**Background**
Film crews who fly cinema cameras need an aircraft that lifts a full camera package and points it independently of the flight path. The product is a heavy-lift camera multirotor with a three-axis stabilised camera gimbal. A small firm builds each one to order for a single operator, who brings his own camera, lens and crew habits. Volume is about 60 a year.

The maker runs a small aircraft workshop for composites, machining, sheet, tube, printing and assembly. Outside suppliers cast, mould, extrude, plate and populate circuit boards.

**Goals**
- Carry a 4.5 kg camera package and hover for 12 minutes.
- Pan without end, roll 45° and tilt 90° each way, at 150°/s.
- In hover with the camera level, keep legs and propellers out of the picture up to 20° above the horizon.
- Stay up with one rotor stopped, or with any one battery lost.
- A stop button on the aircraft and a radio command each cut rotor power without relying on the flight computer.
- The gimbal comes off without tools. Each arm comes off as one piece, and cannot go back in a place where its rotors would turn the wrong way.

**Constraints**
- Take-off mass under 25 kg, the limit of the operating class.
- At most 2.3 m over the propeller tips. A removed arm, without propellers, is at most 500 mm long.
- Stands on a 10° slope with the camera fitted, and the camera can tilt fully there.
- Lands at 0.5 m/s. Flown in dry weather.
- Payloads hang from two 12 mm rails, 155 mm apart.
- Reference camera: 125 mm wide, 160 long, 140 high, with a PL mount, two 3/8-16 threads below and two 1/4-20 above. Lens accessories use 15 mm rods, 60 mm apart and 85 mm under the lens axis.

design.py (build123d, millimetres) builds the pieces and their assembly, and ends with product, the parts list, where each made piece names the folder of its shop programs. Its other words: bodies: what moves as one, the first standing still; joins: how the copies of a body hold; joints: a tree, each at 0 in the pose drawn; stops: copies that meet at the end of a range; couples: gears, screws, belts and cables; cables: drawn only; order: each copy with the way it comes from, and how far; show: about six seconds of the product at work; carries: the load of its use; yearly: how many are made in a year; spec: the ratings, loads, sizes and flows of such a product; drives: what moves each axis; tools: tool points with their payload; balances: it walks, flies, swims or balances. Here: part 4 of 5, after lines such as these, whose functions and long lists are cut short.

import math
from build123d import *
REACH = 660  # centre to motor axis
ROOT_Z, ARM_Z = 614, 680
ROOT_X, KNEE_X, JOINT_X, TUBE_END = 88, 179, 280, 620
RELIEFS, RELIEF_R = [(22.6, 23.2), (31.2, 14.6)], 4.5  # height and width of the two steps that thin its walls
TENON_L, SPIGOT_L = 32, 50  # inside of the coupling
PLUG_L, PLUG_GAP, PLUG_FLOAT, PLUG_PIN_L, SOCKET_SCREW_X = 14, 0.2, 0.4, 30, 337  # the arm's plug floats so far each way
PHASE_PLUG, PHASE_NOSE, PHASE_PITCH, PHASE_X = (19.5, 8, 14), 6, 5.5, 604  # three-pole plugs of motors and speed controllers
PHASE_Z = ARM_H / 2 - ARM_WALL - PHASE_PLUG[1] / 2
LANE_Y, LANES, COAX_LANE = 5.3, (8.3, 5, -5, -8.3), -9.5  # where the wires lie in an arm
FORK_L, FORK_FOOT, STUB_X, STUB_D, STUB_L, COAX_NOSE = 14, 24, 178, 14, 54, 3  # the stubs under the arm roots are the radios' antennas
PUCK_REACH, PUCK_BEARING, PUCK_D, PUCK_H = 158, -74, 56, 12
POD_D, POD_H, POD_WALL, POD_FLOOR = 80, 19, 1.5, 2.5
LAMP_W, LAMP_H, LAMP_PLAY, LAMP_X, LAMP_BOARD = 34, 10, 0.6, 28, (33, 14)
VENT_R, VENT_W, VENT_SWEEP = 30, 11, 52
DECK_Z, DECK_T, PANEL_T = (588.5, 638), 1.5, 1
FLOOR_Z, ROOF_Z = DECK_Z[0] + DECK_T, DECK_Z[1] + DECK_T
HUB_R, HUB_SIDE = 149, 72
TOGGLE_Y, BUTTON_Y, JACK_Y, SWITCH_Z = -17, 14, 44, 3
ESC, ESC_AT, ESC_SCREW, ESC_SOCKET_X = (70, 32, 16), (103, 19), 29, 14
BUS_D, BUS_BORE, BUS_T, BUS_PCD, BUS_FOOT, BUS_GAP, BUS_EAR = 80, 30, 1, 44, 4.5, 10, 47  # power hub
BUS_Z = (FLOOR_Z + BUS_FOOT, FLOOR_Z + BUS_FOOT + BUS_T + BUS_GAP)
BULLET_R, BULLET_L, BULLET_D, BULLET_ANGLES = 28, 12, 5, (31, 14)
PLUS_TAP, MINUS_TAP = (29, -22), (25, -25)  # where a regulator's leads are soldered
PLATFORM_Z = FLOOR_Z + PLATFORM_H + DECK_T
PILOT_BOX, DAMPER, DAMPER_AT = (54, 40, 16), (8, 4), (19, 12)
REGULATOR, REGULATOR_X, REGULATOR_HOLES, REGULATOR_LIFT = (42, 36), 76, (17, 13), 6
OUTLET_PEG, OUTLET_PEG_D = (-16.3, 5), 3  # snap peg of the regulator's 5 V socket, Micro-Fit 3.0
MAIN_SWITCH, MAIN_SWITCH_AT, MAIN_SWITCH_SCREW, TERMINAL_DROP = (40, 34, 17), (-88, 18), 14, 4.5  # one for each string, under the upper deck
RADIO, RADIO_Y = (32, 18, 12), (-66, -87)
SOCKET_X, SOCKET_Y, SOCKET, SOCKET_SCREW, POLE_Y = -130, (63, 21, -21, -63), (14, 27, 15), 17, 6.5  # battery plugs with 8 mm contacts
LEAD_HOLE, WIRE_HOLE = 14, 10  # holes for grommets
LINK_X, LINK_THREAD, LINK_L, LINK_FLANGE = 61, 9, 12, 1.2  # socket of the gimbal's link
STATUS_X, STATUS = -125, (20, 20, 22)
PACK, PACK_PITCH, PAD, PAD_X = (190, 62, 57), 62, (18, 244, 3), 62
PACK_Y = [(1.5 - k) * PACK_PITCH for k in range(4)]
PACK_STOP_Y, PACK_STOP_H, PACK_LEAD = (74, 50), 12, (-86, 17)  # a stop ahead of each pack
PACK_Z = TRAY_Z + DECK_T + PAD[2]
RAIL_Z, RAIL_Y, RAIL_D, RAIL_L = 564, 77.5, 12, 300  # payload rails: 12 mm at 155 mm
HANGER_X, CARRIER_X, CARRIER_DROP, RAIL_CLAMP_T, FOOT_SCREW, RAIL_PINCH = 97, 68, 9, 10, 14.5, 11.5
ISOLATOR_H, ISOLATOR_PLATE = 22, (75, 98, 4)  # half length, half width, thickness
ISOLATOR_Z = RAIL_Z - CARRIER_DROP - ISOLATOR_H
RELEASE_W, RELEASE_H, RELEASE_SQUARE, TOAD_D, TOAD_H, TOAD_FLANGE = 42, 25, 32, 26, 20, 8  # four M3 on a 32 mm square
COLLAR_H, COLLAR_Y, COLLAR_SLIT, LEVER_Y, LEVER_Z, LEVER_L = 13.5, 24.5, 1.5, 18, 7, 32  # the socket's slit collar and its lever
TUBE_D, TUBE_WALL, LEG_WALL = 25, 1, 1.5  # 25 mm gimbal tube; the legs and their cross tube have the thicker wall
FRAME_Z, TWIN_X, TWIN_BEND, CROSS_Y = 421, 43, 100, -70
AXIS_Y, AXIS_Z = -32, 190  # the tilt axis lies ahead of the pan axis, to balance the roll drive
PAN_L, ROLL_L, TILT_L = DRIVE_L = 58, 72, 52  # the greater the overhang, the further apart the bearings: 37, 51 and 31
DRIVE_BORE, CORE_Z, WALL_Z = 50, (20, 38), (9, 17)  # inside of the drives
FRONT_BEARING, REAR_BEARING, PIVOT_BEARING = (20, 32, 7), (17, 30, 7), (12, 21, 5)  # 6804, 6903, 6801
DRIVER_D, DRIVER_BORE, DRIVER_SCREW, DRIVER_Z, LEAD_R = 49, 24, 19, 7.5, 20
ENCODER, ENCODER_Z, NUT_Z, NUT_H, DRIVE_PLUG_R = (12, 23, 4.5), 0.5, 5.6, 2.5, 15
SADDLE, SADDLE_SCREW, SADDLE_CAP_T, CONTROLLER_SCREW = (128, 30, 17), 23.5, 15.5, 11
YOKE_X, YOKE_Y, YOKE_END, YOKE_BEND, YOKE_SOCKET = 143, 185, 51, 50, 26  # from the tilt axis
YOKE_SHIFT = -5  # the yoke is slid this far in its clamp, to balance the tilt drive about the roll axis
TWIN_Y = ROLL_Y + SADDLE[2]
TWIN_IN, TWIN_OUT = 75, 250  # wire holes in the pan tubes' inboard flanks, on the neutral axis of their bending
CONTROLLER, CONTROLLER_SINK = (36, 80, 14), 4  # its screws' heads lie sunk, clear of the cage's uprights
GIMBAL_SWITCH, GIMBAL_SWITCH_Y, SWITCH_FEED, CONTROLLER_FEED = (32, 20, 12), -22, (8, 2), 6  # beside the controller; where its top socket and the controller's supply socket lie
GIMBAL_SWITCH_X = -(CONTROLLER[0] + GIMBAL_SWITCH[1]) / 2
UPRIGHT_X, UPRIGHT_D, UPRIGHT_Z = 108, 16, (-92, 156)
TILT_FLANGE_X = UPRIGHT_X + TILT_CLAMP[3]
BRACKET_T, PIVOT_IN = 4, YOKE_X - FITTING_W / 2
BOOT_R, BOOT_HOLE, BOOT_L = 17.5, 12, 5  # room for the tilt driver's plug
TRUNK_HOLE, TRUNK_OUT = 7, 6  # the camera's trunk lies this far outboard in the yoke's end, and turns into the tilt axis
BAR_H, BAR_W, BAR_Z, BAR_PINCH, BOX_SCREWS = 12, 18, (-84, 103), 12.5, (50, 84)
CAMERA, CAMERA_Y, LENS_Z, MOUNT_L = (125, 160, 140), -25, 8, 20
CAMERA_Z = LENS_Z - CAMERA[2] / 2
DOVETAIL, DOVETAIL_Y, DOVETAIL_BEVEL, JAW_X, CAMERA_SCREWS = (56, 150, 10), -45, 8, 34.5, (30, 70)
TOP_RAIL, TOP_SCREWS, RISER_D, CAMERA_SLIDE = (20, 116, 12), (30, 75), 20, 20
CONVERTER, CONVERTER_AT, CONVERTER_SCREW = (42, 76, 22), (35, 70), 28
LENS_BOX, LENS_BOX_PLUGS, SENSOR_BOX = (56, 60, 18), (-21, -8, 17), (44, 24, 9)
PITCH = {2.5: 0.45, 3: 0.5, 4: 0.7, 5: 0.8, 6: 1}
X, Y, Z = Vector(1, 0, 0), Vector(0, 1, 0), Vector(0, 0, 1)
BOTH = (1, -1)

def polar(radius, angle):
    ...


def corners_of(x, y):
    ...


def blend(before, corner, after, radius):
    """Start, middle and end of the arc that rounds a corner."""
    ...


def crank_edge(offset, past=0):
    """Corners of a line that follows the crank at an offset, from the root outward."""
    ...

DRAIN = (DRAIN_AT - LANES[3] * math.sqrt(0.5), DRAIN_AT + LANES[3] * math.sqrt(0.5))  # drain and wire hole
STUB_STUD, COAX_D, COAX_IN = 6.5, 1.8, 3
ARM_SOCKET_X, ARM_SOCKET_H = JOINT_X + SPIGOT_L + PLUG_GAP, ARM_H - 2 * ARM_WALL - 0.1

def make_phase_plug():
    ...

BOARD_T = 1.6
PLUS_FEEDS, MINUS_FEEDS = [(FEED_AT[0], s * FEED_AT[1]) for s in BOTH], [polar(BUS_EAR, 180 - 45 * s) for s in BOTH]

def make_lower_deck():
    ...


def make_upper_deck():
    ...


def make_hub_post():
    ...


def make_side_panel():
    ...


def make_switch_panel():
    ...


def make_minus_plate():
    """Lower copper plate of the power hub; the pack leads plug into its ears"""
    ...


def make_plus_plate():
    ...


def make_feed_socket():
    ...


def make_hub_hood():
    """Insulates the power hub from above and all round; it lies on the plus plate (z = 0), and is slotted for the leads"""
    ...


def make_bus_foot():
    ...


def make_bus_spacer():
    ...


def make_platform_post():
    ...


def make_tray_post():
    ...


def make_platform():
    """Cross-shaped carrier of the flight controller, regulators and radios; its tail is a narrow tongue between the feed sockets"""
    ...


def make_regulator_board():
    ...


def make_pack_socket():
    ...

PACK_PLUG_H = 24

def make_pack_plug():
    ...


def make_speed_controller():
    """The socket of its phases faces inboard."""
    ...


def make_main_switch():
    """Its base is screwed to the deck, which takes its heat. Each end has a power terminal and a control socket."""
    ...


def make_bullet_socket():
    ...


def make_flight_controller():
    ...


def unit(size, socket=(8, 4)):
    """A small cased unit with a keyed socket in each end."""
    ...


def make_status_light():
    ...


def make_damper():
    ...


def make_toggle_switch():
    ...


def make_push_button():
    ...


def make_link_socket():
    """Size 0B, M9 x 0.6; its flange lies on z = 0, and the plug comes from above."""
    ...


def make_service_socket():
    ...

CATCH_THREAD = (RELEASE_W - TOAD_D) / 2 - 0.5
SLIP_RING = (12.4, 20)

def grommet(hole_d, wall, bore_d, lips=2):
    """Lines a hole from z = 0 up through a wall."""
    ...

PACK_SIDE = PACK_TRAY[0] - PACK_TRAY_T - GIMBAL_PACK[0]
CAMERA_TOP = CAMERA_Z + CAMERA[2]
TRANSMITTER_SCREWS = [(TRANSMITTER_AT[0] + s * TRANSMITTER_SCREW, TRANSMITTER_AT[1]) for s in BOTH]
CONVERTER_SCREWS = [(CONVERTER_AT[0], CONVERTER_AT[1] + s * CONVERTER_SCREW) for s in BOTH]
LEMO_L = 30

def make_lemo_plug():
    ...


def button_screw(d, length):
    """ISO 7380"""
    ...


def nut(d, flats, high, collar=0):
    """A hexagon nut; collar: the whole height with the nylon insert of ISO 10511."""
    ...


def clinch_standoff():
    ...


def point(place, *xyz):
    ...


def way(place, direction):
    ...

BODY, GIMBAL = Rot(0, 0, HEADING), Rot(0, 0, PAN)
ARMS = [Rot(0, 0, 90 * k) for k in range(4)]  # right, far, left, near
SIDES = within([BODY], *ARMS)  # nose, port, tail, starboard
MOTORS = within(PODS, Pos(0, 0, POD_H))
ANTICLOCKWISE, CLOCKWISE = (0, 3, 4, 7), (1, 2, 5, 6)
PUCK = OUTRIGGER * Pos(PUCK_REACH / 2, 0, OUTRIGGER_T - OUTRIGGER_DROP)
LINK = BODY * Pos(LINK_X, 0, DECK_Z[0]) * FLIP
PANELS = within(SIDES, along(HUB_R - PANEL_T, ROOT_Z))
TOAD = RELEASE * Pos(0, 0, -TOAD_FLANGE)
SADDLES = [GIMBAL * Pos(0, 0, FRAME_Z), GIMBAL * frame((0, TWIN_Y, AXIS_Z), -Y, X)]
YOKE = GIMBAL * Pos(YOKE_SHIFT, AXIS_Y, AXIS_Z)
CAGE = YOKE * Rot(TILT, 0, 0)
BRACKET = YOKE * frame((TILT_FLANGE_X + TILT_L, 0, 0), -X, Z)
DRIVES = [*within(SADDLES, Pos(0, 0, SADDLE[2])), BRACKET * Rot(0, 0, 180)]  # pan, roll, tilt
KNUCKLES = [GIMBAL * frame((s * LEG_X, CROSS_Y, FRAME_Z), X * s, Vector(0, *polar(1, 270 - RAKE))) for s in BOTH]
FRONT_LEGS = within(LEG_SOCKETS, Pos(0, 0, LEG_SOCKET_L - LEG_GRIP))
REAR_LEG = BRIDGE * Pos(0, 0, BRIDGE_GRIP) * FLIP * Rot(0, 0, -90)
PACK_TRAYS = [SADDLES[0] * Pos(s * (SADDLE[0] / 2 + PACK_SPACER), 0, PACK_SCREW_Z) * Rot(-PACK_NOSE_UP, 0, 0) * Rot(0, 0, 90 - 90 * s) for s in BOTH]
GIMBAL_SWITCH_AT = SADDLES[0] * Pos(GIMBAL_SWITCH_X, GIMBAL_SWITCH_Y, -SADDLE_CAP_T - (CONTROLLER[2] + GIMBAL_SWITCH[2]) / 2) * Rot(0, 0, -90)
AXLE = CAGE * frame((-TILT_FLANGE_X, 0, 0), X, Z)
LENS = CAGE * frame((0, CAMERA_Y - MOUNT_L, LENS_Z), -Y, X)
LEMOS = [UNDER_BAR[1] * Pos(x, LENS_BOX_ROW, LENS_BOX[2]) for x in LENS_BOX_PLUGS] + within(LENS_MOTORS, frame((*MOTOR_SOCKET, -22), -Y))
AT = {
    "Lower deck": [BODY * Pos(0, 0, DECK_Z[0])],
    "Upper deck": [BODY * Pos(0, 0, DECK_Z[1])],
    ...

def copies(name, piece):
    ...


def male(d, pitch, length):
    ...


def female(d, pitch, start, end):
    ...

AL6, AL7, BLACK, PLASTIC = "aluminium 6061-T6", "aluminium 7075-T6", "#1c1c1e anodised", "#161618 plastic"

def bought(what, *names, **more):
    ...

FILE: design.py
for name, size, length in (("Top thumb screw", 5, 35), ("Outrigger screw", 5, 10), ("Leg screw", 4, 6)):
    bought(f"knurled thumb screw M{size}x{length} with nylon locking patch", name, material="stainless steel 303", finish="blackened steel", threads=[male(size, PITCH[size], length)])
bought("camera screw 3/8-16 x 14", "Camera screw", material="stainless steel 304", finish="stainless steel", threads=[male(9.525, 25.4 / 16, 14)])
bought("socket cap screw 1/4-20 x 12", "Top rail screw", material="stainless steel 304", finish="stainless steel", threads=[male(6.35, 25.4 / 20, 12)])
bought("thin hexagon nut M17x1, 20 across flats", "Shaft nut", material="stainless steel 304", finish="stainless steel", threads=[female(REAR_BEARING[0], 1, (0, 0, 0), (0, 0, NUT_H))])
bought("wave spring 17.2 x 21.2 x 0.8, 3 waves, 300 N at 0.9 mm", "Wave spring", material="spring steel", finish="steel", flexible=True)
bought("circlip DIN 471 12 x 1", "Circlip", material="spring steel", finish="blackened steel", flexible=True)
bought("adjustable clamping lever M5 x 32", "Release lever", material="stainless steel 303", finish=PLASTIC, grams=17, threads=[male(5, 0.8, LEVER_L)])
bought("index plunger M6, 4 mm pin", "Release catch", material="stainless steel 303", finish="blackened steel", grams=8, threads=[male(6, 1, CATCH_THREAD)])
bought("spring plunger M5 x 9 with locking patch, 3 mm pin", "Safety pin", material="stainless steel 303", finish="stainless steel", threads=[{**male(5, 0.8, 0), "to": [0, 0, DOVETAIL[2] - 1]}])
OUTRUNNER, TORQUE_MOTOR = "frameless outrunner motor 72 x 13, 24 slots, 28 poles, 110 rpm/V, 44 V 50 A", "frameless torque motor 50 x 18, 12 slots, 14 poles, 0.25 N m/A, 24 V 2.8 A, 8 A peak"
bought(OUTRUNNER, "Motor stator", material="copper", finish="copper", grams=205)
bought(OUTRUNNER, "Magnet ring", material="mild steel S235", finish="#1c1c1e paint", grams=118)
bought("carbon propeller 29 x 9.5 in, anticlockwise", "Anticlockwise propeller", material="PA6-GF30", finish=PLASTIC, grams=98)
bought("carbon propeller 29 x 9.5 in, clockwise", "Clockwise propeller", material="PA6-GF30", finish=PLASTIC, grams=98)
bought(TORQUE_MOTOR, "Drive stator", material="copper", finish="copper", grams=115)
bought(TORQUE_MOTOR, "Drive rotor", material="mild steel S235", finish="steel", grams=48)
bought("encoder ring magnet 23 x 12 x 4.5, sintered NdFeB N42H, diametric", "Encoder magnet", material="sintered steel", finish="nickel", grams=10)
for name, grams in (("Slip ring", 7), ("Slip ring rotor", 1)):
    bought("capsule slip ring 12.4 mm, 6 ways, 2 A", name, material="ABS", finish=PLASTIC, grams=grams)
bought("sensorless speed controller 12S 50 V 80 A", "Speed controller", material=AL6, finish="dark grey paint", grams=78,
       threads=[female(3, 0.5, (s * ESC_SCREW, 0, 0), (s * ESC_SCREW, 0, 6)) for s in BOTH])
bought("gold bullet socket 4 mm, 80 A", "Bullet socket", material="brass C360", finish="gold", grams=1)
bought("sleeved gold bullet socket 6 mm, 150 A, 250 A for 30 s", "Feed socket", material="brass C360", finish="gold", grams=2)
bought("flight controller with three inertial sensors and barometer, 5 V 3 W", "Flight controller", material=AL6, finish="light grey paint", grams=70)
bought("self-adhesive gel damper 8 x 4", "Damper", material="rubber NR", finish="#39a9dc plastic", grams=0.3)
bought("latching two-way solid-state main switch with current sensor, delayed reverse-current trip and fuse, 60 V 250 A", "Main switch", material=AL6, finish="dark grey paint", grams=55,
       threads=[female(3, 0.5, (s * MAIN_SWITCH_SCREW, 0, 0), (s * MAIN_SWITCH_SCREW, 0, 6)) for s in BOTH])
bought("control receiver 2.4 GHz, 5 V 0.5 W", "Control receiver", material="ABS", finish=PLASTIC, grams=12)
bought("telemetry radio 900 MHz, 5 V 1 W", "Telemetry radio", material="ABS", finish=PLASTIC, grams=14)
for name, band in (("Control antenna", "2.4 GHz"), ("Telemetry antenna", "900 MHz")):
    bought(f"stub antenna {band}, 14 x 54, with M5 stud and coaxial lead", name, material="ABS", finish=PLASTIC, grams=10, threads=[{**male(5, 0.8, 0), "from": [0, 0, 1.6], "to": [0, 0, STUB_STUD]}])
bought("status light module 5 V 0.5 W", "Status light", material="PC", finish="#ff3a28 plastic", grams=12)
bought("satellite receiver and compass puck 5 V 0.3 W", "Antenna", material="ASA", finish="white plastic", grams=35)
bought("keyed anti-spark panel socket, 8 mm contacts, 150 A, 250 A for 30 s", "Pack socket", material="PA6", finish="#d9b24a plastic", grams=22,
       threads=[female(3, 0.5, (0, s * SOCKET_SCREW, 0), (0, s * SOCKET_SCREW, 4.5)) for s in BOTH])
bought("keyed battery plug, 8 mm contacts, 150 A, 250 A for 30 s", "Pack plug", material="PA6", finish="#d9b24a plastic", grams=16)
bought("lithium-polymer pack 6S 22.2 V 9 Ah 25 C with protection board and thermistor", "Flight pack", material="PVC", finish="#3a3a3c plastic", grams=1178)
bought("lithium-polymer pack 6S 22.2 V 2.6 Ah with protection board and thermistor", "Gimbal pack", material="PVC", finish="#d23a28 plastic", grams=390)
bought("hook-and-loop battery strap 22 x 850", "Flight pack strap", material="fabric", finish="black fabric", grams=16)
bought("hook-and-loop battery strap 22 x 700", "Length strap", material="fabric", finish="black fabric", grams=14)
bought("hook-and-loop battery strap 22 x 300", "Gimbal pack strap", material="fabric", finish="black fabric", grams=6)
bought("keyed floating blind-mate plug, 8 contacts, 60 A", "Arm plug", material="PA6", finish=PLASTIC, grams=9)
bought("keyed blind-mate socket, 8 contacts, 60 A", "Arm socket", material="PA6", finish=PLASTIC, grams=13,
       threads=[female(3, 0.5, *[(0, ARM_SOCKET_H / 2 - deep, SOCKET_SCREW_X - ARM_SOCKET_X) for deep in (0, 6)])])
bought("keyed three-pole plug, 3.5 mm contacts, 60 A", "Controller plug", "Motor plug", material="PA6", finish="yellow plastic", grams=3.5)
bought("keyed three-pole socket, 3.5 mm contacts, 60 A", "Motor socket", material="PA6", finish="yellow plastic", grams=3.5)
bought("wire-rope isolator 22 mm, 4 loops", "Isolator", material=AL6, finish="dark grey paint", grams=14,
       threads=[female(3, 0.5, (0, s * FOOT_SCREW, z), (0, s * FOOT_SCREW, z + 5)) for s in BOTH for z in (0, ISOLATOR_H - 5)])
for name, d in (("Rail plug", RAIL_D), ("Pan tube plug", TUBE_D), ("Upright plug", UPRIGHT_D)):
    bought(f"ribbed end plug for {d} x {TUBE_WALL} tube", name, material="LDPE", finish=PLASTIC)
for name, what in (("Platform grommet", "grommet 14 x 11 x 1.5"), ("Isolator grommet", "grommet 14 x 11 x 4"), ("Tilt boot", "cable boot 12 x 3"), ("Stop pad", "buffer sleeve 6 x 3 x 4"),
                   ("Wire bush", "cable bush 10 x 8"), ("Wire liner", "cable sleeve 10 x 8 x 5"), ("Trunk bush", "cable bush 7 x 5 x 20"), ("Antenna grommet", "cable bush 5 x 2.5")):
    bought(f"rubber {what}", name, material="rubber EPDM", finish="black rubber")
bought("rubber tube-end foot 15 mm", "Foot", material="rubber EPDM", finish="black rubber", grams=3)
bought("three-axis gimbal controller with receiver and fused outputs, 25 V 25 A", "Gimbal controller", material=AL6, finish=BLACK, grams=65)
bought("solid-state push-button switch for two packs, with fuse and trip input, 25 V 30 A", "Gimbal switch", material="ABS", finish=PLASTIC, grams=14)
bought("gimbal inertial sensor 5 V 0.2 W", "Inertial sensor", material=AL6, finish=BLACK, grams=18)
bought("cinema camera body with PL mount and clamp ring, 24 V 65 W", "Camera", material=AL6, finish="#232326 paint", grams=2300,
       threads=[female(9.525, 25.4 / 16, (0, y, CAMERA_Z), (0, y, CAMERA_Z + 11)) for y in CAMERA_SCREWS] + [female(6.35, 25.4 / 20, (0, y, CAMERA_TOP), (0, y, CAMERA_TOP - 10)) for y in TOP_SCREWS]
       + [female(4, 0.7, (-CAMERA[0] / 2, y, z), (10 - CAMERA[0] / 2, y, z)) for y, z in TRANSMITTER_SCREWS] + [female(4, 0.7, (x, y, CAMERA_TOP), (x, y, CAMERA_TOP - 10)) for x, y in CONVERTER_SCREWS])
for name, grams, finish in (("Lens", 760, "#2a2a2c paint"), ("Front glass", 90, "#0b1426 plastic"), ("Focus ring", 95, BLACK), ("Iris ring", 55, BLACK)):
    bought("PL prime lens 32 mm with geared focus and iris rings", name, material=AL6, finish=finish, grams=grams)
bought("lens gear motor with encoder and 15 mm rod clamp, 24 V 10 W", "Lens motor", material=AL6, finish=BLACK, grams=140)
bought("lens gear motor with encoder and 15 mm rod clamp, 24 V 10 W", "Lens pinion", material=AL7, finish="dark grey paint", grams=18)
bought("lens motor controller with radio, 24 V 25 W", "Lens controller", material=AL6, finish=BLACK, grams=110)
bought("HD video transmitter 24 V 7 W", "Video transmitter", material=AL6, finish="dark grey paint", grams=230)
bought("accessory power converter 24 V to 12 V, 40 W", "Power converter", material=AL6, finish=BLACK, grams=70)
bought("keyed push-pull plug, size 0B", "Push-pull plug", "Link plug", material="brass C360", finish="chrome", grams=9)


# ================================================================ Bodies and joins

def of(name, k=0, shares=1):
    """The names of the k-th of so many equal shares of a piece's copies."""
    n = len(AT[name]) // shares
    return [f"{name}-{i + 1}" for i in range(k * n, k * n + n)]


def each(names, k=0, shares=1):
    return [copy for name in names for copy in of(name, k, shares)]


def propeller_of(k):
    return f"Anticlockwise propeller-{ANTICLOCKWISE.index(k) + 1}" if k in ANTICLOCKWISE else f"Clockwise propeller-{CLOCKWISE.index(k) + 1}"


def by_turns(first, second):
    """The copies of two pieces that take turns round the arms."""
    return [copy for pair in zip(of(first), of(second)) for copy in pair]


HOUSINGS, SPINDLES = each(["Drive housing", "Roll housing", "Tilt housing"]), each(["Drive shaft", "Roll shaft", "Tilt shaft"])
ARM_SLEEVES, ARM_STUBS = by_turns("Sleeve", "Mirrored sleeve"), by_turns("Control antenna", "Telemetry antenna")
PAN_TUBES = each(["Pan tube", "Mirrored pan tube"])


def drive_case(k):
    stop = each(["Stop pin", "Stop pad"], k - 1, 2) if k else []
    return [HOUSINGS[k], *stop] + each(["Drive stator", "Drive bell", "Bell screw", "Front bearing outer", "Rear bearing outer", "Driver washer", "Driver board", "Driver screw", "Drive screw"], k, 3)


def drive_output(k):
    return [SPINDLES[k]] + each(["Drive rotor", "Front bearing inner", "Rear bearing inner", "Encoder magnet", "Shaft nut", "Wave spring"], k, 3) + of("Flange screw", k, 4)


ROTORS = [f"{arm} {deck} rotor" for arm in ("right", "far", "left", "near") for deck in ("upper", "lower")]
BODIES = {
    "airframe": ["Lower deck-1", *drive_output(0)],
    **{name: each(["Motor bearing inner", "Bearing spacer", "Motor shaft", "Motor cap", "Magnet ring", "Propeller cap", "Propeller screw", "Shaft washer", "Shaft screw"], k, 8) + [propeller_of(k)]
       for k, name in enumerate(ROTORS)},
    "pan frame": drive_case(0) + drive_case(1) + of("Frame pin")[:4] + each(
        ["Saddle", "Saddle cap", "Saddle bolt", "Pan tube", "Mirrored pan tube", "Pan tube plug", "Tee", "Cross tube", "Knuckle", "Knuckle bolt", "Knuckle nut", "Leg socket", "Front leg", "Bridge", "Rear leg", "Foot", "Leg screw",
         "Pack spacer", "Pack tray", "Pack tray screw", "Tray pad", "Gimbal pack", "Gimbal pack strap", "Gimbal controller", "Gimbal controller screw", "Gimbal switch", "Wire bush", "Slip ring rotor"]),
    "yoke": drive_output(1) + drive_case(2) + of("Frame pin")[4:] + each(["Yoke clamp", "Yoke cap", "Yoke cap screw", "Yoke", "Yoke key", "Tilt bracket", "Tilt boot", "Pivot housing", "Wire liner", "Pivot bearing outer"]),
    "cage": drive_output(2) + of("Flange screw", 3, 4) + each(
        ["Pivot bearing inner", "Pivot axle", "Circlip", "Tilt clamp", "Tilt cap", "Tilt cap screw", "Trunk bush", "Upright", "Cage bar", "Bar pinch screw", "Jaw", "Jaw screw", "Camera plate", "Safety pin", "Camera screw", "Camera", "Top rail",
         "Top rail screw", "Riser", "Top thumb screw", "Rod block", "Rod block screw", "Rod pinch screw", "Lens rod", "Lens", "Front glass", "Lens motor", "Video transmitter", "Transmitter screw",
         "Upright plug", "Bumper", "Power converter", "Converter screw", "Inertial sensor", "Sensor screw", "Lens controller", "Lens controller screw", "Push-pull plug"]),
    "focus ring": ["Focus ring-1"], "focus pinion": ["Lens pinion-1"], "iris ring": ["Iris ring-1"], "iris pinion": ["Lens pinion-2"],
}


def joined(how, first, second, shares=1):
    """Every copy of a share of the first to every copy of that share of the second; a list stands for itself."""
    share = lambda item, k: of(item, k, shares) if isinstance(item, str) else item[k * len(item) // shares:(k + 1) * len(item) // shares]
    return [[a, b, how] for k in range(shares) for a in share(first, k) for b in share(second, k)]


# Every screw that has no locking nut or patch is set with medium thread locker, though only the rotors' and drives' shaft fasteners are listed so
# "glue" is epoxy on tubes, sockets, magnets and motor cores, and tape under the pads, dampers, radios, motor sockets, gimbal switch, status light and antenna
# Pressed bearing rings are also wetted with retaining compound
# "press" on a plug is its sprung contacts or its latch, and "tie" on a strap is hook and loop: a hand undoes them. The length straps are looped through slots in the tray
# The lens is held by the breech ring of the camera's own mount, and each lens motor by its own rod clamp; their levers are part of the bought bodies
JOINS = [
    *joined("press", "Motor bearing outer", "Motor base", 8), *joined("glue", "Motor stator", "Motor base", 8),
    *joined("press", "Motor shaft", "Motor cap", 8), *joined("glue", "Magnet ring", "Motor cap", 8),
    *joined("clamp", "Pod half", "Arm tube", 4), *joined("glue", "Lamp lens", of("Pod half")[1::2], 4), *joined("glue", "Lamp board", "Lamp lens", 4),
    *joined("glue", ARM_SLEEVES, "Arm tube", 4), *joined("press", "Screw guide", "Spigot", 4), *joined("press", "Plug pin", "Spigot", 4),
    *joined("glue", "Motor socket", "Arm tube", 4), *joined("press", "Motor plug", "Motor socket", 8), *joined("press", "Controller plug", "Speed controller", 8),
    *joined("glue", "Spigot", "Crank shell", 4), *joined("glue", "Spigot", "Crank back shell", 4), *joined("press", "Spigot dowel", "Spigot", 4),
    *joined("glue", of("Fork")[:4], "Crank shell", 4), ["Fork-5", "Crank shell-1", "glue"], ["Antenna-1", "Outrigger-1", "glue"],
    *joined("solder", each(["Bullet socket", "Feed socket"], 0, 2), "Minus plate"), *joined("solder", each(["Bullet socket", "Feed socket"], 1, 2), "Plus plate"),
    *joined("press", "Clinch standoff", "Platform"), *joined("glue", "Damper", "Platform"), *joined("glue", "Damper", "Flight controller"),
    *joined("glue", each(["Control receiver", "Telemetry radio"]), "Platform"), ["Status light-1", "Lower deck-1", "glue"],
    *joined("press", "Pack plug", "Pack socket", 4), *joined("glue", "Grip pad", "Battery tray"),
    *joined("tie", "Length strap", "Flight pack", 4), *joined("tie", "Length strap", "Battery tray"), *joined("tie", "Flight pack strap", of("Flight pack")[::3]),
    *joined("glue", "Tray pad", "Pack tray", 2), ["Gimbal switch-1", "Gimbal controller-1", "glue"],
    *joined("tie", "Gimbal pack strap", "Gimbal pack", 2), *joined("tie", "Gimbal pack strap", "Pack tray", 2),
    *joined("clamp", "Rail hanger", "Rail", 2), *joined("clamp", "Rail carrier", "Rail", 2), ["Slip ring-1", "Release plug-1", "glue"],
    ["Release socket-1", "Release plug-1", "clamp"], ["Release key-1", "Release plug-1", "press"],
    *joined("glue", "Drive stator", HOUSINGS, 3), *joined("glue", "Drive rotor", SPINDLES, 3), *joined("glue", "Encoder magnet", SPINDLES, 3),
    *joined("press", "Stop pin", of("Drive bell")[1:], 2), *joined("press", "Stop pad", "Stop pin", 2),
    *joined("press", "Front bearing outer", "Drive bell", 3), *joined("press", "Rear bearing outer", HOUSINGS, 3), *joined("press", "Front bearing inner", SPINDLES, 3),
    *joined("clamp", "Saddle cap", PAN_TUBES), *joined("glue", "Tee", PAN_TUBES, 2), *joined("glue", "Tee", "Cross tube"), *joined("glue", "Bridge", PAN_TUBES),
    *joined("press", "Frame pin", each(["Tee", "Bridge", "Bridge", "Tilt bracket", "Pivot housing"]), 6), ["Yoke key-1", "Yoke-1", "press"],
    *joined("glue", "Knuckle", "Cross tube"), *joined("glue", "Leg socket", "Knuckle", 2), *joined("press", "Foot", each(["Front leg", "Rear leg"]), 3),
    ["Tilt boot-1", "Tilt bracket-1", "glue"], ["Trunk bush-1", "Tilt cap-2", "glue"], ["Wire liner-1", "Yoke clamp-1", "glue"], ["Wire liner-2", "Pivot housing-1", "glue"],
    ["Yoke cap-1", "Yoke-1", "clamp"], ["Tilt bracket-1", "Yoke-1", "glue"], ["Pivot housing-1", "Yoke-1", "glue"], ["Pivot bearing outer-1", "Pivot housing-1", "press"],
    *joined("clamp", "Tilt clamp", "Upright", 2), *joined("clamp", "Cage bar", "Upright"), *joined("clamp", "Rod block", "Lens rod"),
    ["Lens-1", "Camera-1", "clamp"], ["Bumper-1", "Upright-1", "glue"], *joined("clamp", "Lens motor", "Lens rod", 2),
    *joined("press", "Pan tube plug", PAN_TUBES, 2), *joined("press", "Rail plug", "Rail", 2),
    *joined("press", of("Upright plug")[:1], ["Upright-1"]), *joined("press", of("Upright plug")[1:], ["Upright-2"]), ["Antenna grommet-1", "Crank shell-1", "glue"],
    *joined("glue", of("Wire bush")[:4], PAN_TUBES, 2), *joined("glue", of("Wire bush")[4:], ["Saddle cap-2"]), *joined("press", "Clamp dowel", "Root clamp", 16),
    *joined("glue", "Shaft screw", "Motor shaft", 8), *joined("glue", "Shaft nut", SPINDLES, 3),  # thread locker
    ["Link plug-1", "Link socket-1", "press"],
    *joined("press", of("Push-pull plug")[:3], "Lens controller"), *joined("press", of("Push-pull plug")[3:], "Lens motor", 2),
]


# ================================================================ Wiring
# Flight rail: two strings of two 6S packs, 44.4 V, 70 A in hover. Eight motors at their 50 A peak draw 400 A for seconds, 200 A a string. Each string has 8 AWG leads, a series link of flat braid
#   (16 mm2), plugs and feed sockets for 250 A, and a fused 250 A main switch of its own; either string alone holds a hover.
#   Eight speed controllers hang on the hub by 12 AWG pairs (50 A peak each); each feeds its motor by three 14 AWG phase wires through its own plug, the arm's plug and the motor's. They are sensorless, and brake electrically.
#   The main switches latch, so that a broken control wire cuts nothing in flight. The arming switch sets and resets both; the stop button and the control receiver's kill output trip both by wire,
#   without the flight controller, and take the rail off all eight drives and the avionics.
#   A closed main switch conducts both ways, so the packs take the rotors' braking current; a reverse current that lasts over a second, as into a failed string, trips that string's switch.
# Avionics rail: 5 V 3 A from two fused regulator boards on the hub, to the flight controller's two supply inputs. It feeds the receiver, the telemetry radio, the antenna, the status light and the four pod lights,
#   and gives each speed controller its signal lead. Each radio has two stub antennas under opposite arms, with coaxial leads through the cranks.
#   A regulator takes the flight rail by a JST XH plug (3 A) and gives 5 V by a latching Micro-Fit 3.0 plug (5 A), so its two leads cannot be swapped.
# Gimbal rail: two 6S packs in parallel, 22.2 V, 6 A in use and 25 A peak, through the gimbal switch to the gimbal controller. The link plug and the slip ring carry the flight controller's data,
#   and the stop button's line to that switch's trip input, so the button takes this rail off too.
#   Each drive's board (bridge and encoder, 8 A peak) has one lead, plugged at the controller: pan through the saddle, roll through the right pan tube, tilt on through the roll shaft and the yoke.
#   The camera trunk (5 A and the inertial sensor's pair) runs through the left pan tube, the roll shaft, the yoke and the hollow tilt pivot to the camera, which feeds the transmitter, the converter
#   and the lens controller with its two motors; the sensor's pair goes on through the lens controller.
# Leads of several cores are drawn as one cable each; the small plugs at the bought units, and the braided sleeving of the gimbal's leads in its tubes and windows, are left out

def lead(d, colour, place, corners, body="airframe"):
    """A wire along straights and bends of over three diameters, or of the radius that a corner gives as its fourth number. body: one name, or one for each corner."""
    points = [c if isinstance(c, Vector) else point(place, *c[:3]) for c in corners]
    bodies = [body] * len(points) if isinstance(body, str) else body
    through = [(bodies[0], points[0], points[1] - points[0])]
    for k in range(1, len(points) - 1):
        before, here, after = points[k - 1:k + 2]
        start, middle, end = blend(before, here, after, corners[k][3] if not isinstance(corners[k], Vector) and len(corners[k]) > 3 else 3.2 * d)
        sharp = (here - before).get_angle(after - here) > 40
        through += [(bodies[k], start, here - before), *[(bodies[k], middle, end - start)] * sharp, (bodies[k], end, after - here)]
    through.append((bodies[-1], points[-1], points[-1] - points[-2]))
    return {"d": d, "finish": f"{colour} plastic", "through": [[b, [round(v, 2) for v in p], [round(v, 3) for v in t.normalized()]] for b, p, t in through]}


def up_the_crank(y, lane):
    return [(KNEE_X + c[0], y, ROOT_Z + c[1]) for c in crank_edge(lane)[1:3]] + [(JOINT_X + SPIGOT_L - PLUG_L, y, ARM_Z + lane)]


def arm_wiring():
    socket, signal, esc_z = ARM_SOCKET_X + PLUG_L, PLATFORM_Z + DAMPER[1] + 6, FLOOR_Z + ESC[2] + PHASE_PLUG[1] / 2
    for j, arm in enumerate(ARMS):
        for s in BOTH:
            for i, colour in enumerate(("red", "yellow", "black")):  # phases: controller to arm plug, arm socket to motor socket, motor plug to motor
                side, y, z, across = arm * Rot(0, 0, 45 * s), s * LANE_Y, ARM_Z + PHASE_Z * s, (i - 1) * PHASE_PITCH
                plug = [point(side, x, -s * (ESC_AT[1] + across + out), esc_z) for x, out in ((ESC_AT[0] + ESC_SOCKET_X - PHASE_PLUG[2], 0), (97, 0), (82, 9))]
                yield lead(3.3, colour, arm, [*plug, (44, y, ROOT_Z + LANES[i]), *up_the_crank(y, LANES[i])])
                yield lead(3.3, colour, arm, [(socket, y, ARM_Z + LANES[i] * 0.9), (400, y, ARM_Z + LANES[i] * 0.9, 200), (560, across, z, 200), (PHASE_X - PHASE_PLUG[2], across, z)])
                yield lead(3.3, colour, arm, [(PHASE_X + PHASE_PLUG[2], across, z), (REACH - VENT_R, across, z), (REACH - VENT_R, across, ARM_Z + s * (POD_H + 5.8))])
        a, b = corners_of(1, 1)[(j + 3) % 4]
        light = [point(BODY, 20 * a, PILOT_BOX[1] / 2 * b, signal), point(BODY, 20 * a, 42 * b, signal), (78, LANE_Y, ROOT_Z + LANES[3])]
        yield lead(2, "grey", arm, light + up_the_crank(LANE_Y, LANES[3]))
        yield lead(2, "grey", arm, [(socket, LANE_Y, ARM_Z - 7.5), (400, LANE_Y, ARM_Z - 7.5, 200), (560, 0, ARM_Z, 200), (REACH + LAMP_X - BOARD_T, 0, ARM_Z)])
    drain_x, drain_z = KNEE_X + DRAIN[0], ROOT_Z + DRAIN[1]
    yield lead(2, "black", ARMS[0], [point(PUCK, -PUCK_D / 2, 0, 4), point(PUCK, -60, -14, 4), (drain_x, -36, drain_z), (drain_x, -LANE_Y, drain_z), up_the_crank(-LANE_Y, LANES[3])[0],
                                     (76, -LANE_Y, ROOT_Z + LANES[3]), point(BODY, 15, -40, signal), point(BODY, 15, -PILOT_BOX[1] / 2, signal)])
    end, radio, under, lane = RADIO[0] / 2, PLATFORM_Z + RADIO[2] / 2, PLATFORM_Z - 5, ROOT_Z + COAX_LANE
    for j, arm in enumerate(ARMS):  # coaxial leads; those of the port arms cross under the platform
        s, y = corners_of(1, 1)[(j + 3) % 4][0], RADIO_Y[j % 2] - 3
        cross = [(26 * s, 30, under), (10 * s, 24, under), (10 * s, -40, under), (30 * s, -50, under)] if j in (1, 2) else []
        yield lead(COAX_D, "black", arm, [(STUB_X, 0, ROOT_Z - RELIEFS[1][0] / 2 - COAX_IN), (STUB_X, 0, lane), (70, 0, lane), *[point(BODY, *c) for c in (*cross, (30 * s, y, radio), (end * s, y, radio))]])


def hub_wiring():
    top, signal, inboard = FLOOR_Z + ESC[2], PLATFORM_Z + DAMPER[1] + 6, ESC_AT[0] - ESC[0] / 2
    for q, side in enumerate(SIDES):
        for s in BOTH:
            for colour, angle, z in (("black", BULLET_ANGLES[0], BUS_Z[0] + BUS_T + BULLET_D / 2), ("red", BULLET_ANGLES[1], BUS_Z[1] - BULLET_D / 2)):
                knee = polar(52, s * angle)
                yield lead(4, colour, side, [(*polar(BULLET_R + BULLET_L, s * angle), z), (*knee, z), (inboard, knee[1], z)])
            yield lead(1.8, "white", side, [(inboard, 21 * s, top - 4), (46, 22 * s, top - 4), (46, 22 * s, signal), (PILOT_BOX[q % 2] / 2, 13 * s, signal)])
    for side, face in zip(SIDES, PILOT_BOX[:2]):  # regulators: in from the hub, out to the flight controller
        edge = REGULATOR_X - REGULATOR[0] / 2
        yield lead(2, "red", side, [(*PLUS_TAP, BUS_Z[1] + BUS_T), (*PLUS_TAP, signal - 1), (44, -6, signal - 1), (edge, -6, signal - 1)])
        yield lead(2, "black", side, [(*MINUS_TAP, BUS_Z[0] + BUS_T + 0.7), (36, -36, BUS_Z[0] + 4), (34, -28, signal - 1), (46, -4, signal - 1), (edge, -4, signal - 1)])
        yield lead(2.5, "grey", side, [(edge, OUTLET_PEG[1], signal - 1), (face / 2, OUTLET_PEG[1], signal)])
    lid = PACK_Z + PACK[2]
    for k, y in enumerate(SOCKET_Y):  # pack leads: plus lies toward the middle
        for colour, s, high in (("red", -1, (44, 48, 54, 26)[k]), ("black", 1, (54, 30, 44, 32)[k])):
            s *= math.copysign(1, y)
            start, end = Vector(PACK_LEAD[0], PACK_Y[k] + PACK_LEAD[1] * s), Vector(SOCKET_X, y + POLE_Y * s)
            arch = min((start - end).length / 2, high) - 0.5
            yield lead(6, colour, BODY, [(start.X, start.Y, lid), (start.X, start.Y, lid + high, arch), (end.X, end.Y, lid + high, arch), (end.X, end.Y, ROOF_Z + SOCKET[2] + PACK_PLUG_H)])
    cup, power, control = SOCKET_X + SOCKET[0] / 2, DECK_Z[1] - TERMINAL_DROP, DECK_Z[1] - MAIN_SWITCH[2] + TERMINAL_DROP
    rear, front = (MAIN_SWITCH_AT[0] - s * MAIN_SWITCH[0] / 2 for s in BOTH)
    for s, plus, minus in zip(BOTH, PLUS_FEEDS, MINUS_FEEDS):  # each string: plus through its switch, series link, minus
        outer, inner = s * SOCKET_Y[0], s * SOCKET_Y[1]
        yield lead(6, "red", BODY, [(cup, inner - s * POLE_Y, power), (rear, inner - s * POLE_Y, power)])
        yield lead(6, "red", BODY, [(front, plus[1], power), (*plus, power, 18), (*plus, BUS_Z[1] + BUS_T + 2)])
        yield lead(3, "blue", BODY, [(x, y, power) for x, y in ((cup, inner + s * POLE_Y), (cup + 11, inner + s * POLE_Y), (cup + 11, outer - s * POLE_Y), (cup, outer - s * POLE_Y))])
        yield lead(6, "black", BODY, [(cup, outer + s * POLE_Y, power), (-110, outer + s * POLE_Y, power), (-90, 41 * s, power), (-62, 41 * s, power), (*minus, power), (*minus, BUS_Z[0] + BUS_T + 2)])
        yield lead(2, "grey", BODY, [(front, 6 * s, control), (-48, 4 * s, control), (-PILOT_BOX[0] / 2, 4 * s, signal)])  # state and current
    panel_z, under, radio = ROOT_Z + SWITCH_Z, PLATFORM_Z - 5, PLATFORM_Z + RADIO[2] / 2
    for y, lug in ((TOGGLE_Y, 18), (BUTTON_Y, 19)):
        yield lead(2, "grey", BODY, [(lug - HUB_R, y, panel_z), (-124, y, panel_z), (-113, y, control), (rear, y, control)])
    yield lead(2, "grey", BODY, [(rear, 7, control), (rear - 8, 7, control), (rear - 8, -7, control), (rear, -7, control)])  # joins the two switches' arming and trip lines
    yield lead(2, "orange", BODY, [(-RADIO[0] / 2, RADIO_Y[0] + 3, radio), (-36, RADIO_Y[0] + 3, radio), (-58, -28, control), (front, -28, control)])  # kill
    yield lead(2, "orange", BODY, [(19 - HUB_R, BUTTON_Y - 2, panel_z), (-126, BUTTON_Y - 2, panel_z), (-118, 3, panel_z), (-102, 3, under), (-52, 7, under), (-34, 4, under), (30, 4, under),
                                   (46, -8, under), (LINK_X + 1, -2, under), point(LINK, 1, 2, -LINK_L)])  # the gimbal's stop line
    yield lead(2, "grey", BODY, [(12 - HUB_R, JACK_Y, panel_z), (-118, JACK_Y, panel_z), (-92, 38, panel_z + 7), (-60, 38, panel_z + 7), (-44, 19, signal), (-PILOT_BOX[0] / 2, 16, signal)])
    for y, s in zip(RADIO_Y, BOTH):
        yield lead(2, "grey", BODY, [(RADIO[0] / 2 * s, y, radio), (23.5 * s, y, radio), (23.5 * s, -50, radio), (6 * s, -32, signal), (6 * s, -PILOT_BOX[1] / 2, signal)])
    yield lead(2, "grey", BODY, [(STATUS_X, 0, DECK_Z[0]), (STATUS_X, 0, under), (-52, -7, under), (-30, 0, under), (-1.5, 0, under), (-1.5, 0, PLATFORM_Z + DAMPER[1])])
    yield lead(2, "grey", BODY, [point(LINK, 0, 0, -LINK_L), (LINK_X, 0, under), (52, 7, under), (30, 0, under), (1.5, 0, under), (1.5, 0, PLATFORM_Z + DAMPER[1])])
    dip, crest = ISOLATOR_Z + 4, ISOLATOR_Z + 24  # the gimbal's link lies in a bow that the isolators' travel takes up
    yield lead(2.5, "black", BODY, [point(LINK, 0, 0, LINK_FLANGE + LEMO_L), (LINK_X, 0, dip), (38, 0, dip), (22, 0, crest), (0, 0, crest), point(TOAD, 0, 0, TOAD_FLANGE + TOAD_H)])


def gimbal_wiring():
    pan, socket, notch = "pan frame", -SADDLE_CAP_T - CONTROLLER[2] / 2, -3.2
    box, back = FRAME_Z + socket, CONTROLLER[1] / 2

    def out_of_the_saddle(x, plug):
        return [(x, 0, notch), (x, back + 14, notch), (plug, back + 14, socket), (plug, back, socket)]

    yield lead(2.5, "black", SADDLES[0], [point(TOAD, 0, 0, TOAD_FLANGE + TOAD_H - SLIP_RING[1] - 6), (0, 0, 13), *out_of_the_saddle(7.5, -2)], pan)
    yield lead(3, "black", SADDLES[0], [point(DRIVES[0], DRIVE_PLUG_R, 0, DRIVER_Z - BOARD_T), *out_of_the_saddle(DRIVE_PLUG_R - 2, 2)], pan)
    for drive, body in zip(DRIVES, (pan, pan, "yoke")):
        yield lead(2.5, "red", drive, [(-LEAD_R, 0, DRIVER_Z), (-LEAD_R, 0, CORE_Z[0] - 2)], body)
    right, left = (point(tray, PACK_SIDE, -48 * s, 24) for tray, s in zip(PACK_TRAYS, BOTH))
    front, rear = (GIMBAL_SWITCH_Y - s * GIMBAL_SWITCH[0] / 2 for s in BOTH)
    yield lead(3.2, "black", SADDLES[0], [right, (25, -32, 40), (25, front - 14, socket), (GIMBAL_SWITCH_X, front - 14, socket), (GIMBAL_SWITCH_X, front, socket)], pan)
    yield lead(3.2, "black", GIMBAL_SWITCH_AT, [left, (*SWITCH_FEED, 68), (*SWITCH_FEED, GIMBAL_SWITCH[2])], pan)
    yield lead(3.2, "black", SADDLES[0], [(GIMBAL_SWITCH_X - 1, rear, socket), (GIMBAL_SWITCH_X - 1, CONTROLLER_FEED, socket), (-CONTROLLER[0] / 2, CONTROLLER_FEED, socket)], pan)

    def down_the_tube(x, plug, end):
        y, z = (at - (abs(x) - TWIN_X) for at in (TWIN_IN, TWIN_OUT))  # two leads in one tube nest in their bends
        return [(plug, back, box), (plug, y - 18, box), (plug, y, FRAME_Z), (x, y, FRAME_Z), (x, TWIN_Y, FRAME_Z, TWIN_BEND), (x, TWIN_Y, z), (end, TWIN_Y, z), (end, TWIN_Y + 34, z)]

    def round_the_yoke(x, s, side, out):
        beam, arm = AXIS_Y + YOKE_Y, YOKE_SHIFT + s * (YOKE_X + side)
        return [(x, TWIN_Y + 34, AXIS_Z), (x, beam - 1, AXIS_Z), (arm, beam, AXIS_Z, YOKE_BEND), (arm, AXIS_Y + out, AXIS_Z)]

    boot = TILT_FLANGE_X + TILT_L + BRACKET_T + BOOT_L + 10
    yield lead(3, "black", GIMBAL, down_the_tube(TWIN_X + 1.6, 12, DRIVE_PLUG_R - 1) + [(DRIVE_PLUG_R - 1, TWIN_Y + 34, AXIS_Z), point(DRIVES[1], DRIVE_PLUG_R, 0, DRIVER_Z - BOARD_T)], pan)
    yield lead(3, "black", GIMBAL, down_the_tube(TWIN_X - 1.6, 8, 2.1) + round_the_yoke(2.1, 1, 4, YOKE_END - 8)
               + [point(YOKE, YOKE_X + 4, YOKE_END - 8, -30), point(YOKE, boot, 22, -34), point(YOKE, boot, 0, -BOOT_R), point(DRIVES[2], BOOT_R, 0, DRIVER_Z - BOARD_T)], [pan] * 9 + ["yoke"] * 7)
    yield lead(4, "black", GIMBAL, down_the_tube(-TWIN_X, -8, -1.6) + round_the_yoke(-1.6, -1, TRUNK_OUT, 0) + [point(CAGE, -CAMERA[0] / 2, 0, 0)], [pan] * 9 + ["yoke"] * 3 + ["cage"])
    flank, low, aft = TWIN_X + 12, FRAME_Z - 6, AXIS_Y + YOKE_Y + TUBE_D  # the receiver's trailing antenna follows the right pan tube and hangs behind the yoke's sweep
    yield lead(1.5, "black", GIMBAL, [(CONTROLLER[0] / 2, 30, box), (flank, 40, box), (flank, TWIN_IN, low), (flank, TWIN_Y - TWIN_BEND, low), (83, aft, 413), (125, aft, 320), (104, aft, 247)], pan)
    tips = [(point(p, 0, 0, LEMO_L), lambda reach, p=p: point(p, 0, 0, LEMO_L + reach)) for p in LEMOS]
    yield lead(4, "black", CAGE, [tips[2][0], tips[2][1](22), tips[4][1](26), tips[4][0]], "cage")
    bow = Vector(8, -64, -166), Vector(56, -76, -162)
    yield lead(4, "black", CAGE, [tips[1][0], tips[1][1](16), (-30, -46, -144, 30), (*bow[0], 30), (*bow[1], 16), tips[3][0]], "cage")
    yield {**lead(9, "grey", CAGE, [tuple(bow[0] + (bow[1] - bow[0]) * share) for share in (0.15, 0.7)], "cage"), "finish": "chrome"}  # its in-line coupler
    yield lead(4, "black", CAGE, [tips[0][0], tips[0][1](18), (-30, -34, -140, 30), (10, -26, -100), (46, -19, -96), (46, -19, CAMERA_Z + 1)], "cage")
    under = BAR_Z[0] - SENSOR_BOX[2] / 2
    yield lead(2.5, "black", CAGE, [(sum(BOX_SCREWS) / 2 - SENSOR_BOX[0] / 2, 8, under), (LENS_BOX[0] / 2 - sum(BOX_SCREWS) / 2, 8, under - 4)], "cage")
    rear = CONVERTER_AT[1] + CONVERTER[1] / 2
    yield lead(3, "black", CAGE, [(CONVERTER_AT[0], rear, CAMERA_TOP + 12), (CONVERTER_AT[0], rear + 14, CAMERA_TOP + 12), (CONVERTER_AT[0], rear + 14, CAMERA_TOP)], "cage")
    yield lead(4, "black", CAGE, [(-73, 100, 50), (-73, 118, 50), (-90, 122, 14), (-CAMERA[0] / 2, 122, -10)], "cage")


# ================================================================ Order of assembly

def put(names, direction=Z, travel=60, place=None):
    """Steps for copies or a group. They come from a direction in the frame given, or else each in its own."""
    steps = {}
    for name in [names] if isinstance(names, str) else names:
        own = place if place is not None else AT[name.rpartition("-")[0]][int(name.rpartition("-")[2]) - 1]
        steps.setdefault(tuple(round(v, 4) + 0.0 for v in way(own, direction)), []).append(name)
    return [{"put": some, "from": list(side), "travel": travel} for side, some in steps.items()]


def first(*names):
    return [{"put": list(names)}]

def group(name, steps, direction, travel, place):
    return [{"group": name, "steps": steps}, *put("@" + name, direction, travel, place)]


def pod_steps(k):
    one = lambda name: of(name, k, 8)
    low, high = zip(one("Motor bearing outer"), one("Motor bearing inner"))
    bell = first(*one("Motor cap")) + put(one("Motor shaft")) + put(one("Magnet ring"), -Z)
    motor = (first(*one("Motor base")) + put(low, -Z) + put(one("Bearing spacer")) + put(high) + put(one("Motor stator")) + group(f"bell {k + 1}", bell, Z, 60, MOTORS[k])
             + put(one("Shaft washer")) + put(one("Shaft screw")))
    return first(*one("Pod half")) + group(f"motor {k + 1}", motor, Z, 40, MOTORS[k]) + put(one("Motor screw"))


def arm_steps(j):
    one = lambda name: of(name, j, 4)
    lamp = first(*one("Lamp lens")) + put(one("Lamp board"), -Z)
    return (first(*one("Arm tube")) + put(one("Arm socket"), -Z, 90) + put(one("Arm socket screw")) + put(ARM_SLEEVES[j], -Z) + put(one("Motor socket")) + put(one("Motor plug"))
            + group(f"pod {2 * j + 2}", pod_steps(2 * j + 1), -Z, 60, ARMS[j])
            + group(f"lamp {j + 1}", lamp, Z, 40, ARMS[j]) + group(f"pod {2 * j + 1}", pod_steps(2 * j), Z, 60, ARMS[j]) + put(one("Pod screw")))


def crank_steps(j):
    one = lambda name: of(name, j, 4)
    return (first(*one("Crank back shell")) + put(one("Spigot"), -X) + put(one("Crank shell")) + put(one("Shell screw")) + put(one("Spigot dowel")) + put(one("Screw guide")) + put(one("Arm plug")) + put(one("Plug pin"))
            + put(of("Fork", j, 5), -Y) + put(ARM_STUBS[j], -Z) + put(one("Root clamp"), Y) + put(one("Clamp dowel")))


def drive_steps(k):
    """The bell is screwed down before the flange's clamp covers it."""
    one = lambda name: of(name, k, 3)
    stop = put(f"Stop pin-{k}") + put(f"Stop pad-{k}") if k else []
    output = first(*one("Drive bell")) + stop + put(one("Front bearing outer") + one("Front bearing inner")) + put(SPINDLES[k]) + put(one("Drive rotor"), -Z)
    return (first(HOUSINGS[k]) + put(one("Drive stator")) + put(one("Rear bearing outer") + one("Rear bearing inner"), -Z) + group(f"output {k + 1}", output, Z, 80, DRIVES[k]) + put(one("Bell screw"))
            + put(one("Wave spring"), -Z) + put(one("Shaft nut"), -Z) + put(one("Encoder magnet"), -Z) + put(one("Driver washer")) + put(one("Driver board")) + put(one("Driver screw")))


def mounted_drive(k, mount):
    return first(mount) + group(f"drive {k + 1}", drive_steps(k), Z, 60, DRIVES[k]) + put(of("Drive screw", k, 3))


def gimbal_steps():
    """Cross pins and bolts clock the bonded fittings while the epoxy sets, and a bar through the yoke's two ends lines up the tilt bearings."""
    knuckle = lambda k: first(f"Knuckle-{k}") + put(f"Leg socket-{k}")
    leg = lambda name, k: first(name) + put(f"Foot-{k}")
    pan = mounted_drive(0, "Saddle-1") + group("release plug", first("Release plug-1") + put("Release key-1"), Z, 60, TOAD) + put(of("Flange screw", 0, 4)) + put(["Slip ring-1", "Slip ring rotor-1"])
    roll = mounted_drive(1, "Saddle-2") + put("Yoke clamp-1", -Z) + put(of("Flange screw", 1, 4)) + put("Wire liner-1", -Z, 20)
    yoke = first("Yoke-1") + put(["Tilt bracket-1", "Pivot housing-1"], -Y, 40, YOKE) + put(of("Frame pin", 2, 3)) + put("Yoke key-1") + put("Wire liner-2", Z, 15) + put(["Pivot bearing outer-1", "Pivot bearing inner-1"])
    tilt = drive_steps(2) + put("Tilt clamp-1", -Z) + put(of("Flange screw", 2, 4))
    pivot = first("Pivot axle-1") + put("Tilt clamp-2", -Z) + put(of("Flange screw", 3, 4))
    yoke += group("tilt drive", tilt, Z, 40, BRACKET) + put(of("Drive screw", 2, 3)) + put("Tilt boot-1", -Z, 20) + group("pivot", pivot, Z, 40, AXLE) + put("Circlip-1", -Z, 40)
    camera = (first("Camera-1") + put("Camera plate-1", -Z) + put(of("Camera screw")) + put("Top rail-1") + put(of("Top rail screw")) + put("Video transmitter-1") + put(of("Transmitter screw"))
              + put("Power converter-1") + put(of("Converter screw")) + put("Rod block-1") + put(of("Rod block screw")) + put(of("Lens rod")) + put(of("Rod pinch screw")) + put(each(["Lens motor", "Lens pinion"], 1, 2), Z, 160, LENS)
              + put(each(["Lens", "Front glass", "Focus ring", "Iris ring"]), Z, 150, LENS) + put(each(["Lens motor", "Lens pinion"], 0, 2), Z, 160, LENS))
    bar = first("Cage bar-1") + put(of("Jaw")) + put(of("Jaw screw")) + put("Inertial sensor-1") + put(of("Sensor screw")) + put("Lens controller-1") + put(of("Lens controller screw"))
    return (first("Cross tube-1") + put("Tee-1", Z, 130) + put("Tee-2", -Z, 130) + put(of("Frame pin", 0, 3)) + put(PAN_TUBES, Y) + put("Bridge-1", -Z) + put(of("Frame pin", 1, 3)) + put(of("Pan tube plug"))
            + group("knuckle 1", knuckle(1), Z, 60, KNUCKLES[0]) + group("knuckle 2", knuckle(2), Z, 60, KNUCKLES[1]) + put(of("Knuckle bolt")) + put(of("Knuckle nut"), Z, 15)
            + group("pan drive", pan, Z, 60, GIMBAL) + put("Saddle cap-1", -Z) + put(of("Saddle bolt", 0, 2))
            + group("controller", first("Gimbal controller-1") + put("Gimbal switch-1", -Y), -Z, 60, GIMBAL) + put(of("Gimbal controller screw"))
            + group("roll drive", roll, -Y, 60, GIMBAL) + put("Saddle cap-2", -Z) + put(of("Saddle bolt", 1, 2))
            + put(of("Wire bush"), Z, 20) + put(of("Pack spacer"), -Z) + put(of("Pack tray"), X) + put(of("Pack tray screw")) + put(of("Tray pad"))
            + group("yoke", yoke, -Y, 60, GIMBAL) + put("Yoke cap-1", -Z) + put(of("Yoke cap screw"))
            + put("Upright-1", -X) + put("Upright-2", X) + put(of("Tilt cap"), -Z) + put(of("Tilt cap screw")) + put("Trunk bush-1", Z, 30)
            + group("bottom bar", bar, -Z, 50, CAGE) + put(of("Bar pinch screw", 0, 2)) + put("Bumper-1", -Z) + group("camera", camera, -Y, 200, CAGE) + put("Safety pin-1", -Z, 20)
            + put("Riser-1", Z, 30) + put("Cage bar-2", -Z, 60) + put(of("Bar pinch screw", 1, 2)) + put("Top thumb screw-1", Z, 40) + put(each(["Push-pull plug", "Upright plug"]), Z, 30)
            + group("leg 1", leg("Front leg-1", 1), Z, 60, FRONT_LEGS[0]) + group("leg 2", leg("Front leg-2", 2), Z, 60, FRONT_LEGS[1]) + group("leg 3", leg("Rear leg-1", 3), Z, 60, REAR_LEG)
            + put(of("Leg screw"), Z, 15) + put(of("Gimbal pack")) + [{"put": of("Gimbal pack strap"), "in_place": "wound"}])


def order():
    """The leads are laid as each hollow piece is closed, and have no steps of their own"""
    every = lambda *names, direction=Z, travel=60: [step for name in names for step in put(of(name), direction, travel)]
    minus = first("Minus plate-1") + put(each(["Bullet socket", "Feed socket"], 0, 2))
    plus = first("Plus plate-1") + put(each(["Bullet socket", "Feed socket"], 1, 2))
    platform = (first("Platform-1") + every("Clinch standoff", direction=-Z) + every("Platform grommet", "Regulator board", "Regulator screw", "Control receiver", "Telemetry radio", "Damper", "Flight controller"))
    roof = first("Upper deck-1") + every("Pack socket", "Pack socket screw", "Tray post", "Tray post screw", "Main switch", "Main switch screw")
    cage = first("Battery tray-1") + every("Grip pad", "Cage post", "Cage post screw", "Pack stop", "Pack stop screw")
    isolator = first("Isolator plate-1") + every("Isolator grommet") + put("Release socket-1", -Z) + every("Release screw", "Isolator", "Isolator screw") + every("Rail carrier", direction=Y) + every("Carrier screw")
    steps = (first("Lower deck-1") + every("Link socket", "Link nut", "Hub post", "Platform post", "Lower deck screw", "Speed controller", "Speed controller screw", "Status light") + every("Rail hanger", direction=Y) + every("Hanger screw", "Bus foot")
             + group("minus bus", minus, Z, 60, BODY) + every("Bus spacer") + group("plus bus", plus, Z, 60, BODY) + every("Hub hood", "Bus screw", "Bus nut") + every("Controller plug", travel=20)
             + group("platform", platform, Z, 60, BODY) + every("Platform screw"))
    for j in range(4):
        steps += group(f"crank {j + 1}", crank_steps(j), Z, 120, ARMS[j])
    steps += (group("roof", roof, Z, 60, BODY) + every("Upper deck screw", "Clamp bolt", "Clamp nut", travel=70)
              + every("Side panel") + group("switch panel", first("Switch panel-1") + every("Arming switch", "Stop button", "Service socket", direction=-Z) + every("Panel nut"), Z, 60, PANELS[2]) + every("Panel screw")
              + group("battery cage", cage, Z, 60, BODY) + every("Tray screw", "Battery lid", "Lid screw")
              + group("isolator", isolator, -Z, 60, BODY) + every("Rail", travel=320) + every("Rail plug", "Rail pinch screw", travel=100)
              + put("Fork-5", -Y) + every("Antenna grommet", "Outrigger", "Outrigger screw", "Antenna"))
    for j in range(4):
        steps += group(f"arm {j + 1}", arm_steps(j), X, 90, ARMS[j])
    steps += every("Lock screw", "Lock nut") + group("gimbal", gimbal_steps(), -Z, 60, BODY) + every("Release lever", "Release catch", travel=40)
    steps += [{"put": ["Link plug-1"], "path": [[0, 0, -12], list(way(BODY, X * 140))]}]
    steps += [step for name in of("Flight pack") for step in put(name, -X, 230)] + [{"put": of(name), "in_place": "wound"} for name in ("Length strap", "Flight pack strap")] + every("Pack plug", travel=30)
    return steps + [step for k in range(8) for step in put(propeller_of(k), Z, 40, MOTORS[k])] + every("Propeller cap", "Propeller screw", travel=30)


if __name__ == "__main__":
    assembly = Compound(children=[
        *copies("Lower deck", make_lower_deck()),  # Lower deck
        *copies("Upper deck", make_upper_deck()),  # Upper deck
        *copies("Hub post", make_hub_post()),  # Hub post
        *copies("Side panel", make_side_panel()),  # Side panel
        *copies("Switch panel", make_switch_panel()),  # Switch panel
        *copies("Lower deck screw", button_screw(3, 8)),  # Lower deck screw
        *copies("Upper deck screw", button_screw(3, 8)),  # Upper deck screw
        *copies("Panel screw", button_screw(3, 8)),  # Panel screw
        *copies("Arming switch", make_toggle_switch()),  # Arming switch
        *copies("Stop button", make_push_button()),  # Stop button
        *copies("Service socket", make_service_socket()),  # Service socket
        *copies("Panel nut", nut(6, 10, 3.2)),  # Panel nut
        *copies("Speed controller", make_speed_controller()),  # Speed controller
        *copies("Speed controller screw", button_screw(3, 6)),  # Speed controller screw
        *copies("Controller plug", make_phase_plug()),  # Controller plug
        *copies("Bus foot", make_bus_foot()),  # Bus foot
        *copies("Minus plate", make_minus_plate()),  # Minus plate
        *copies("Bus spacer", make_bus_spacer()),  # Bus spacer
        *copies("Plus plate", make_plus_plate()),  # Plus plate
        *copies("Bullet socket", make_bullet_socket()),  # Bullet socket
        *copies("Feed socket", make_feed_socket()),  # Feed socket
        *copies("Hub hood", make_hub_hood()),  # Hub hood
        *copies("Bus screw", button_screw(3, 25)),  # Bus screw
        *copies("Bus nut", nut(3, 5.5, 2.4, 4)),  # Bus nut
        *copies("Link socket", make_link_socket()),  # Link socket
        *copies("Link nut", nut(LINK_THREAD, 11, 2)),  # Link nut
        *copies("Link plug", make_lemo_plug()),  # Link plug
        *copies("Platform grommet", grommet(LEAD_HOLE, DECK_T, 11)),  # Platform grommet
        *copies("Platform post", make_platform_post()),  # Platform post
        *copies("Platform", make_platform()),  # Platform
        *copies("Platform screw", button_screw(3, 8)),  # Platform screw
        *copies("Clinch standoff", clinch_standoff()),  # Clinch standoff
        *copies("Regulator board", make_regulator_board()),  # Regulator board
        *copies("Regulator screw", button_screw(3, 6)),  # Regulator screw
        *copies("Damper", make_damper()),  # Damper
        *copies("Flight controller", make_flight_controller()),  # Flight controller
        *copies("Main switch", make_main_switch()),  # Main switch
        *copies("Main switch screw", button_screw(3, 6)),  # Main switch screw
        *copies("Control receiver", unit(RADIO)),  # Control receiver
        *copies("Telemetry radio", unit(RADIO)),  # Telemetry radio
        *copies("Status light", make_status_light()),  # Status light
        *copies("Pack socket", make_pack_socket()),  # Pack socket
        *copies("Pack socket screw", button_screw(3, 6)),  # Pack socket screw
        *copies("Pack plug", make_pack_plug()),  # Pack plug
        *copies("Tray post", make_tray_post()),  # Tray post
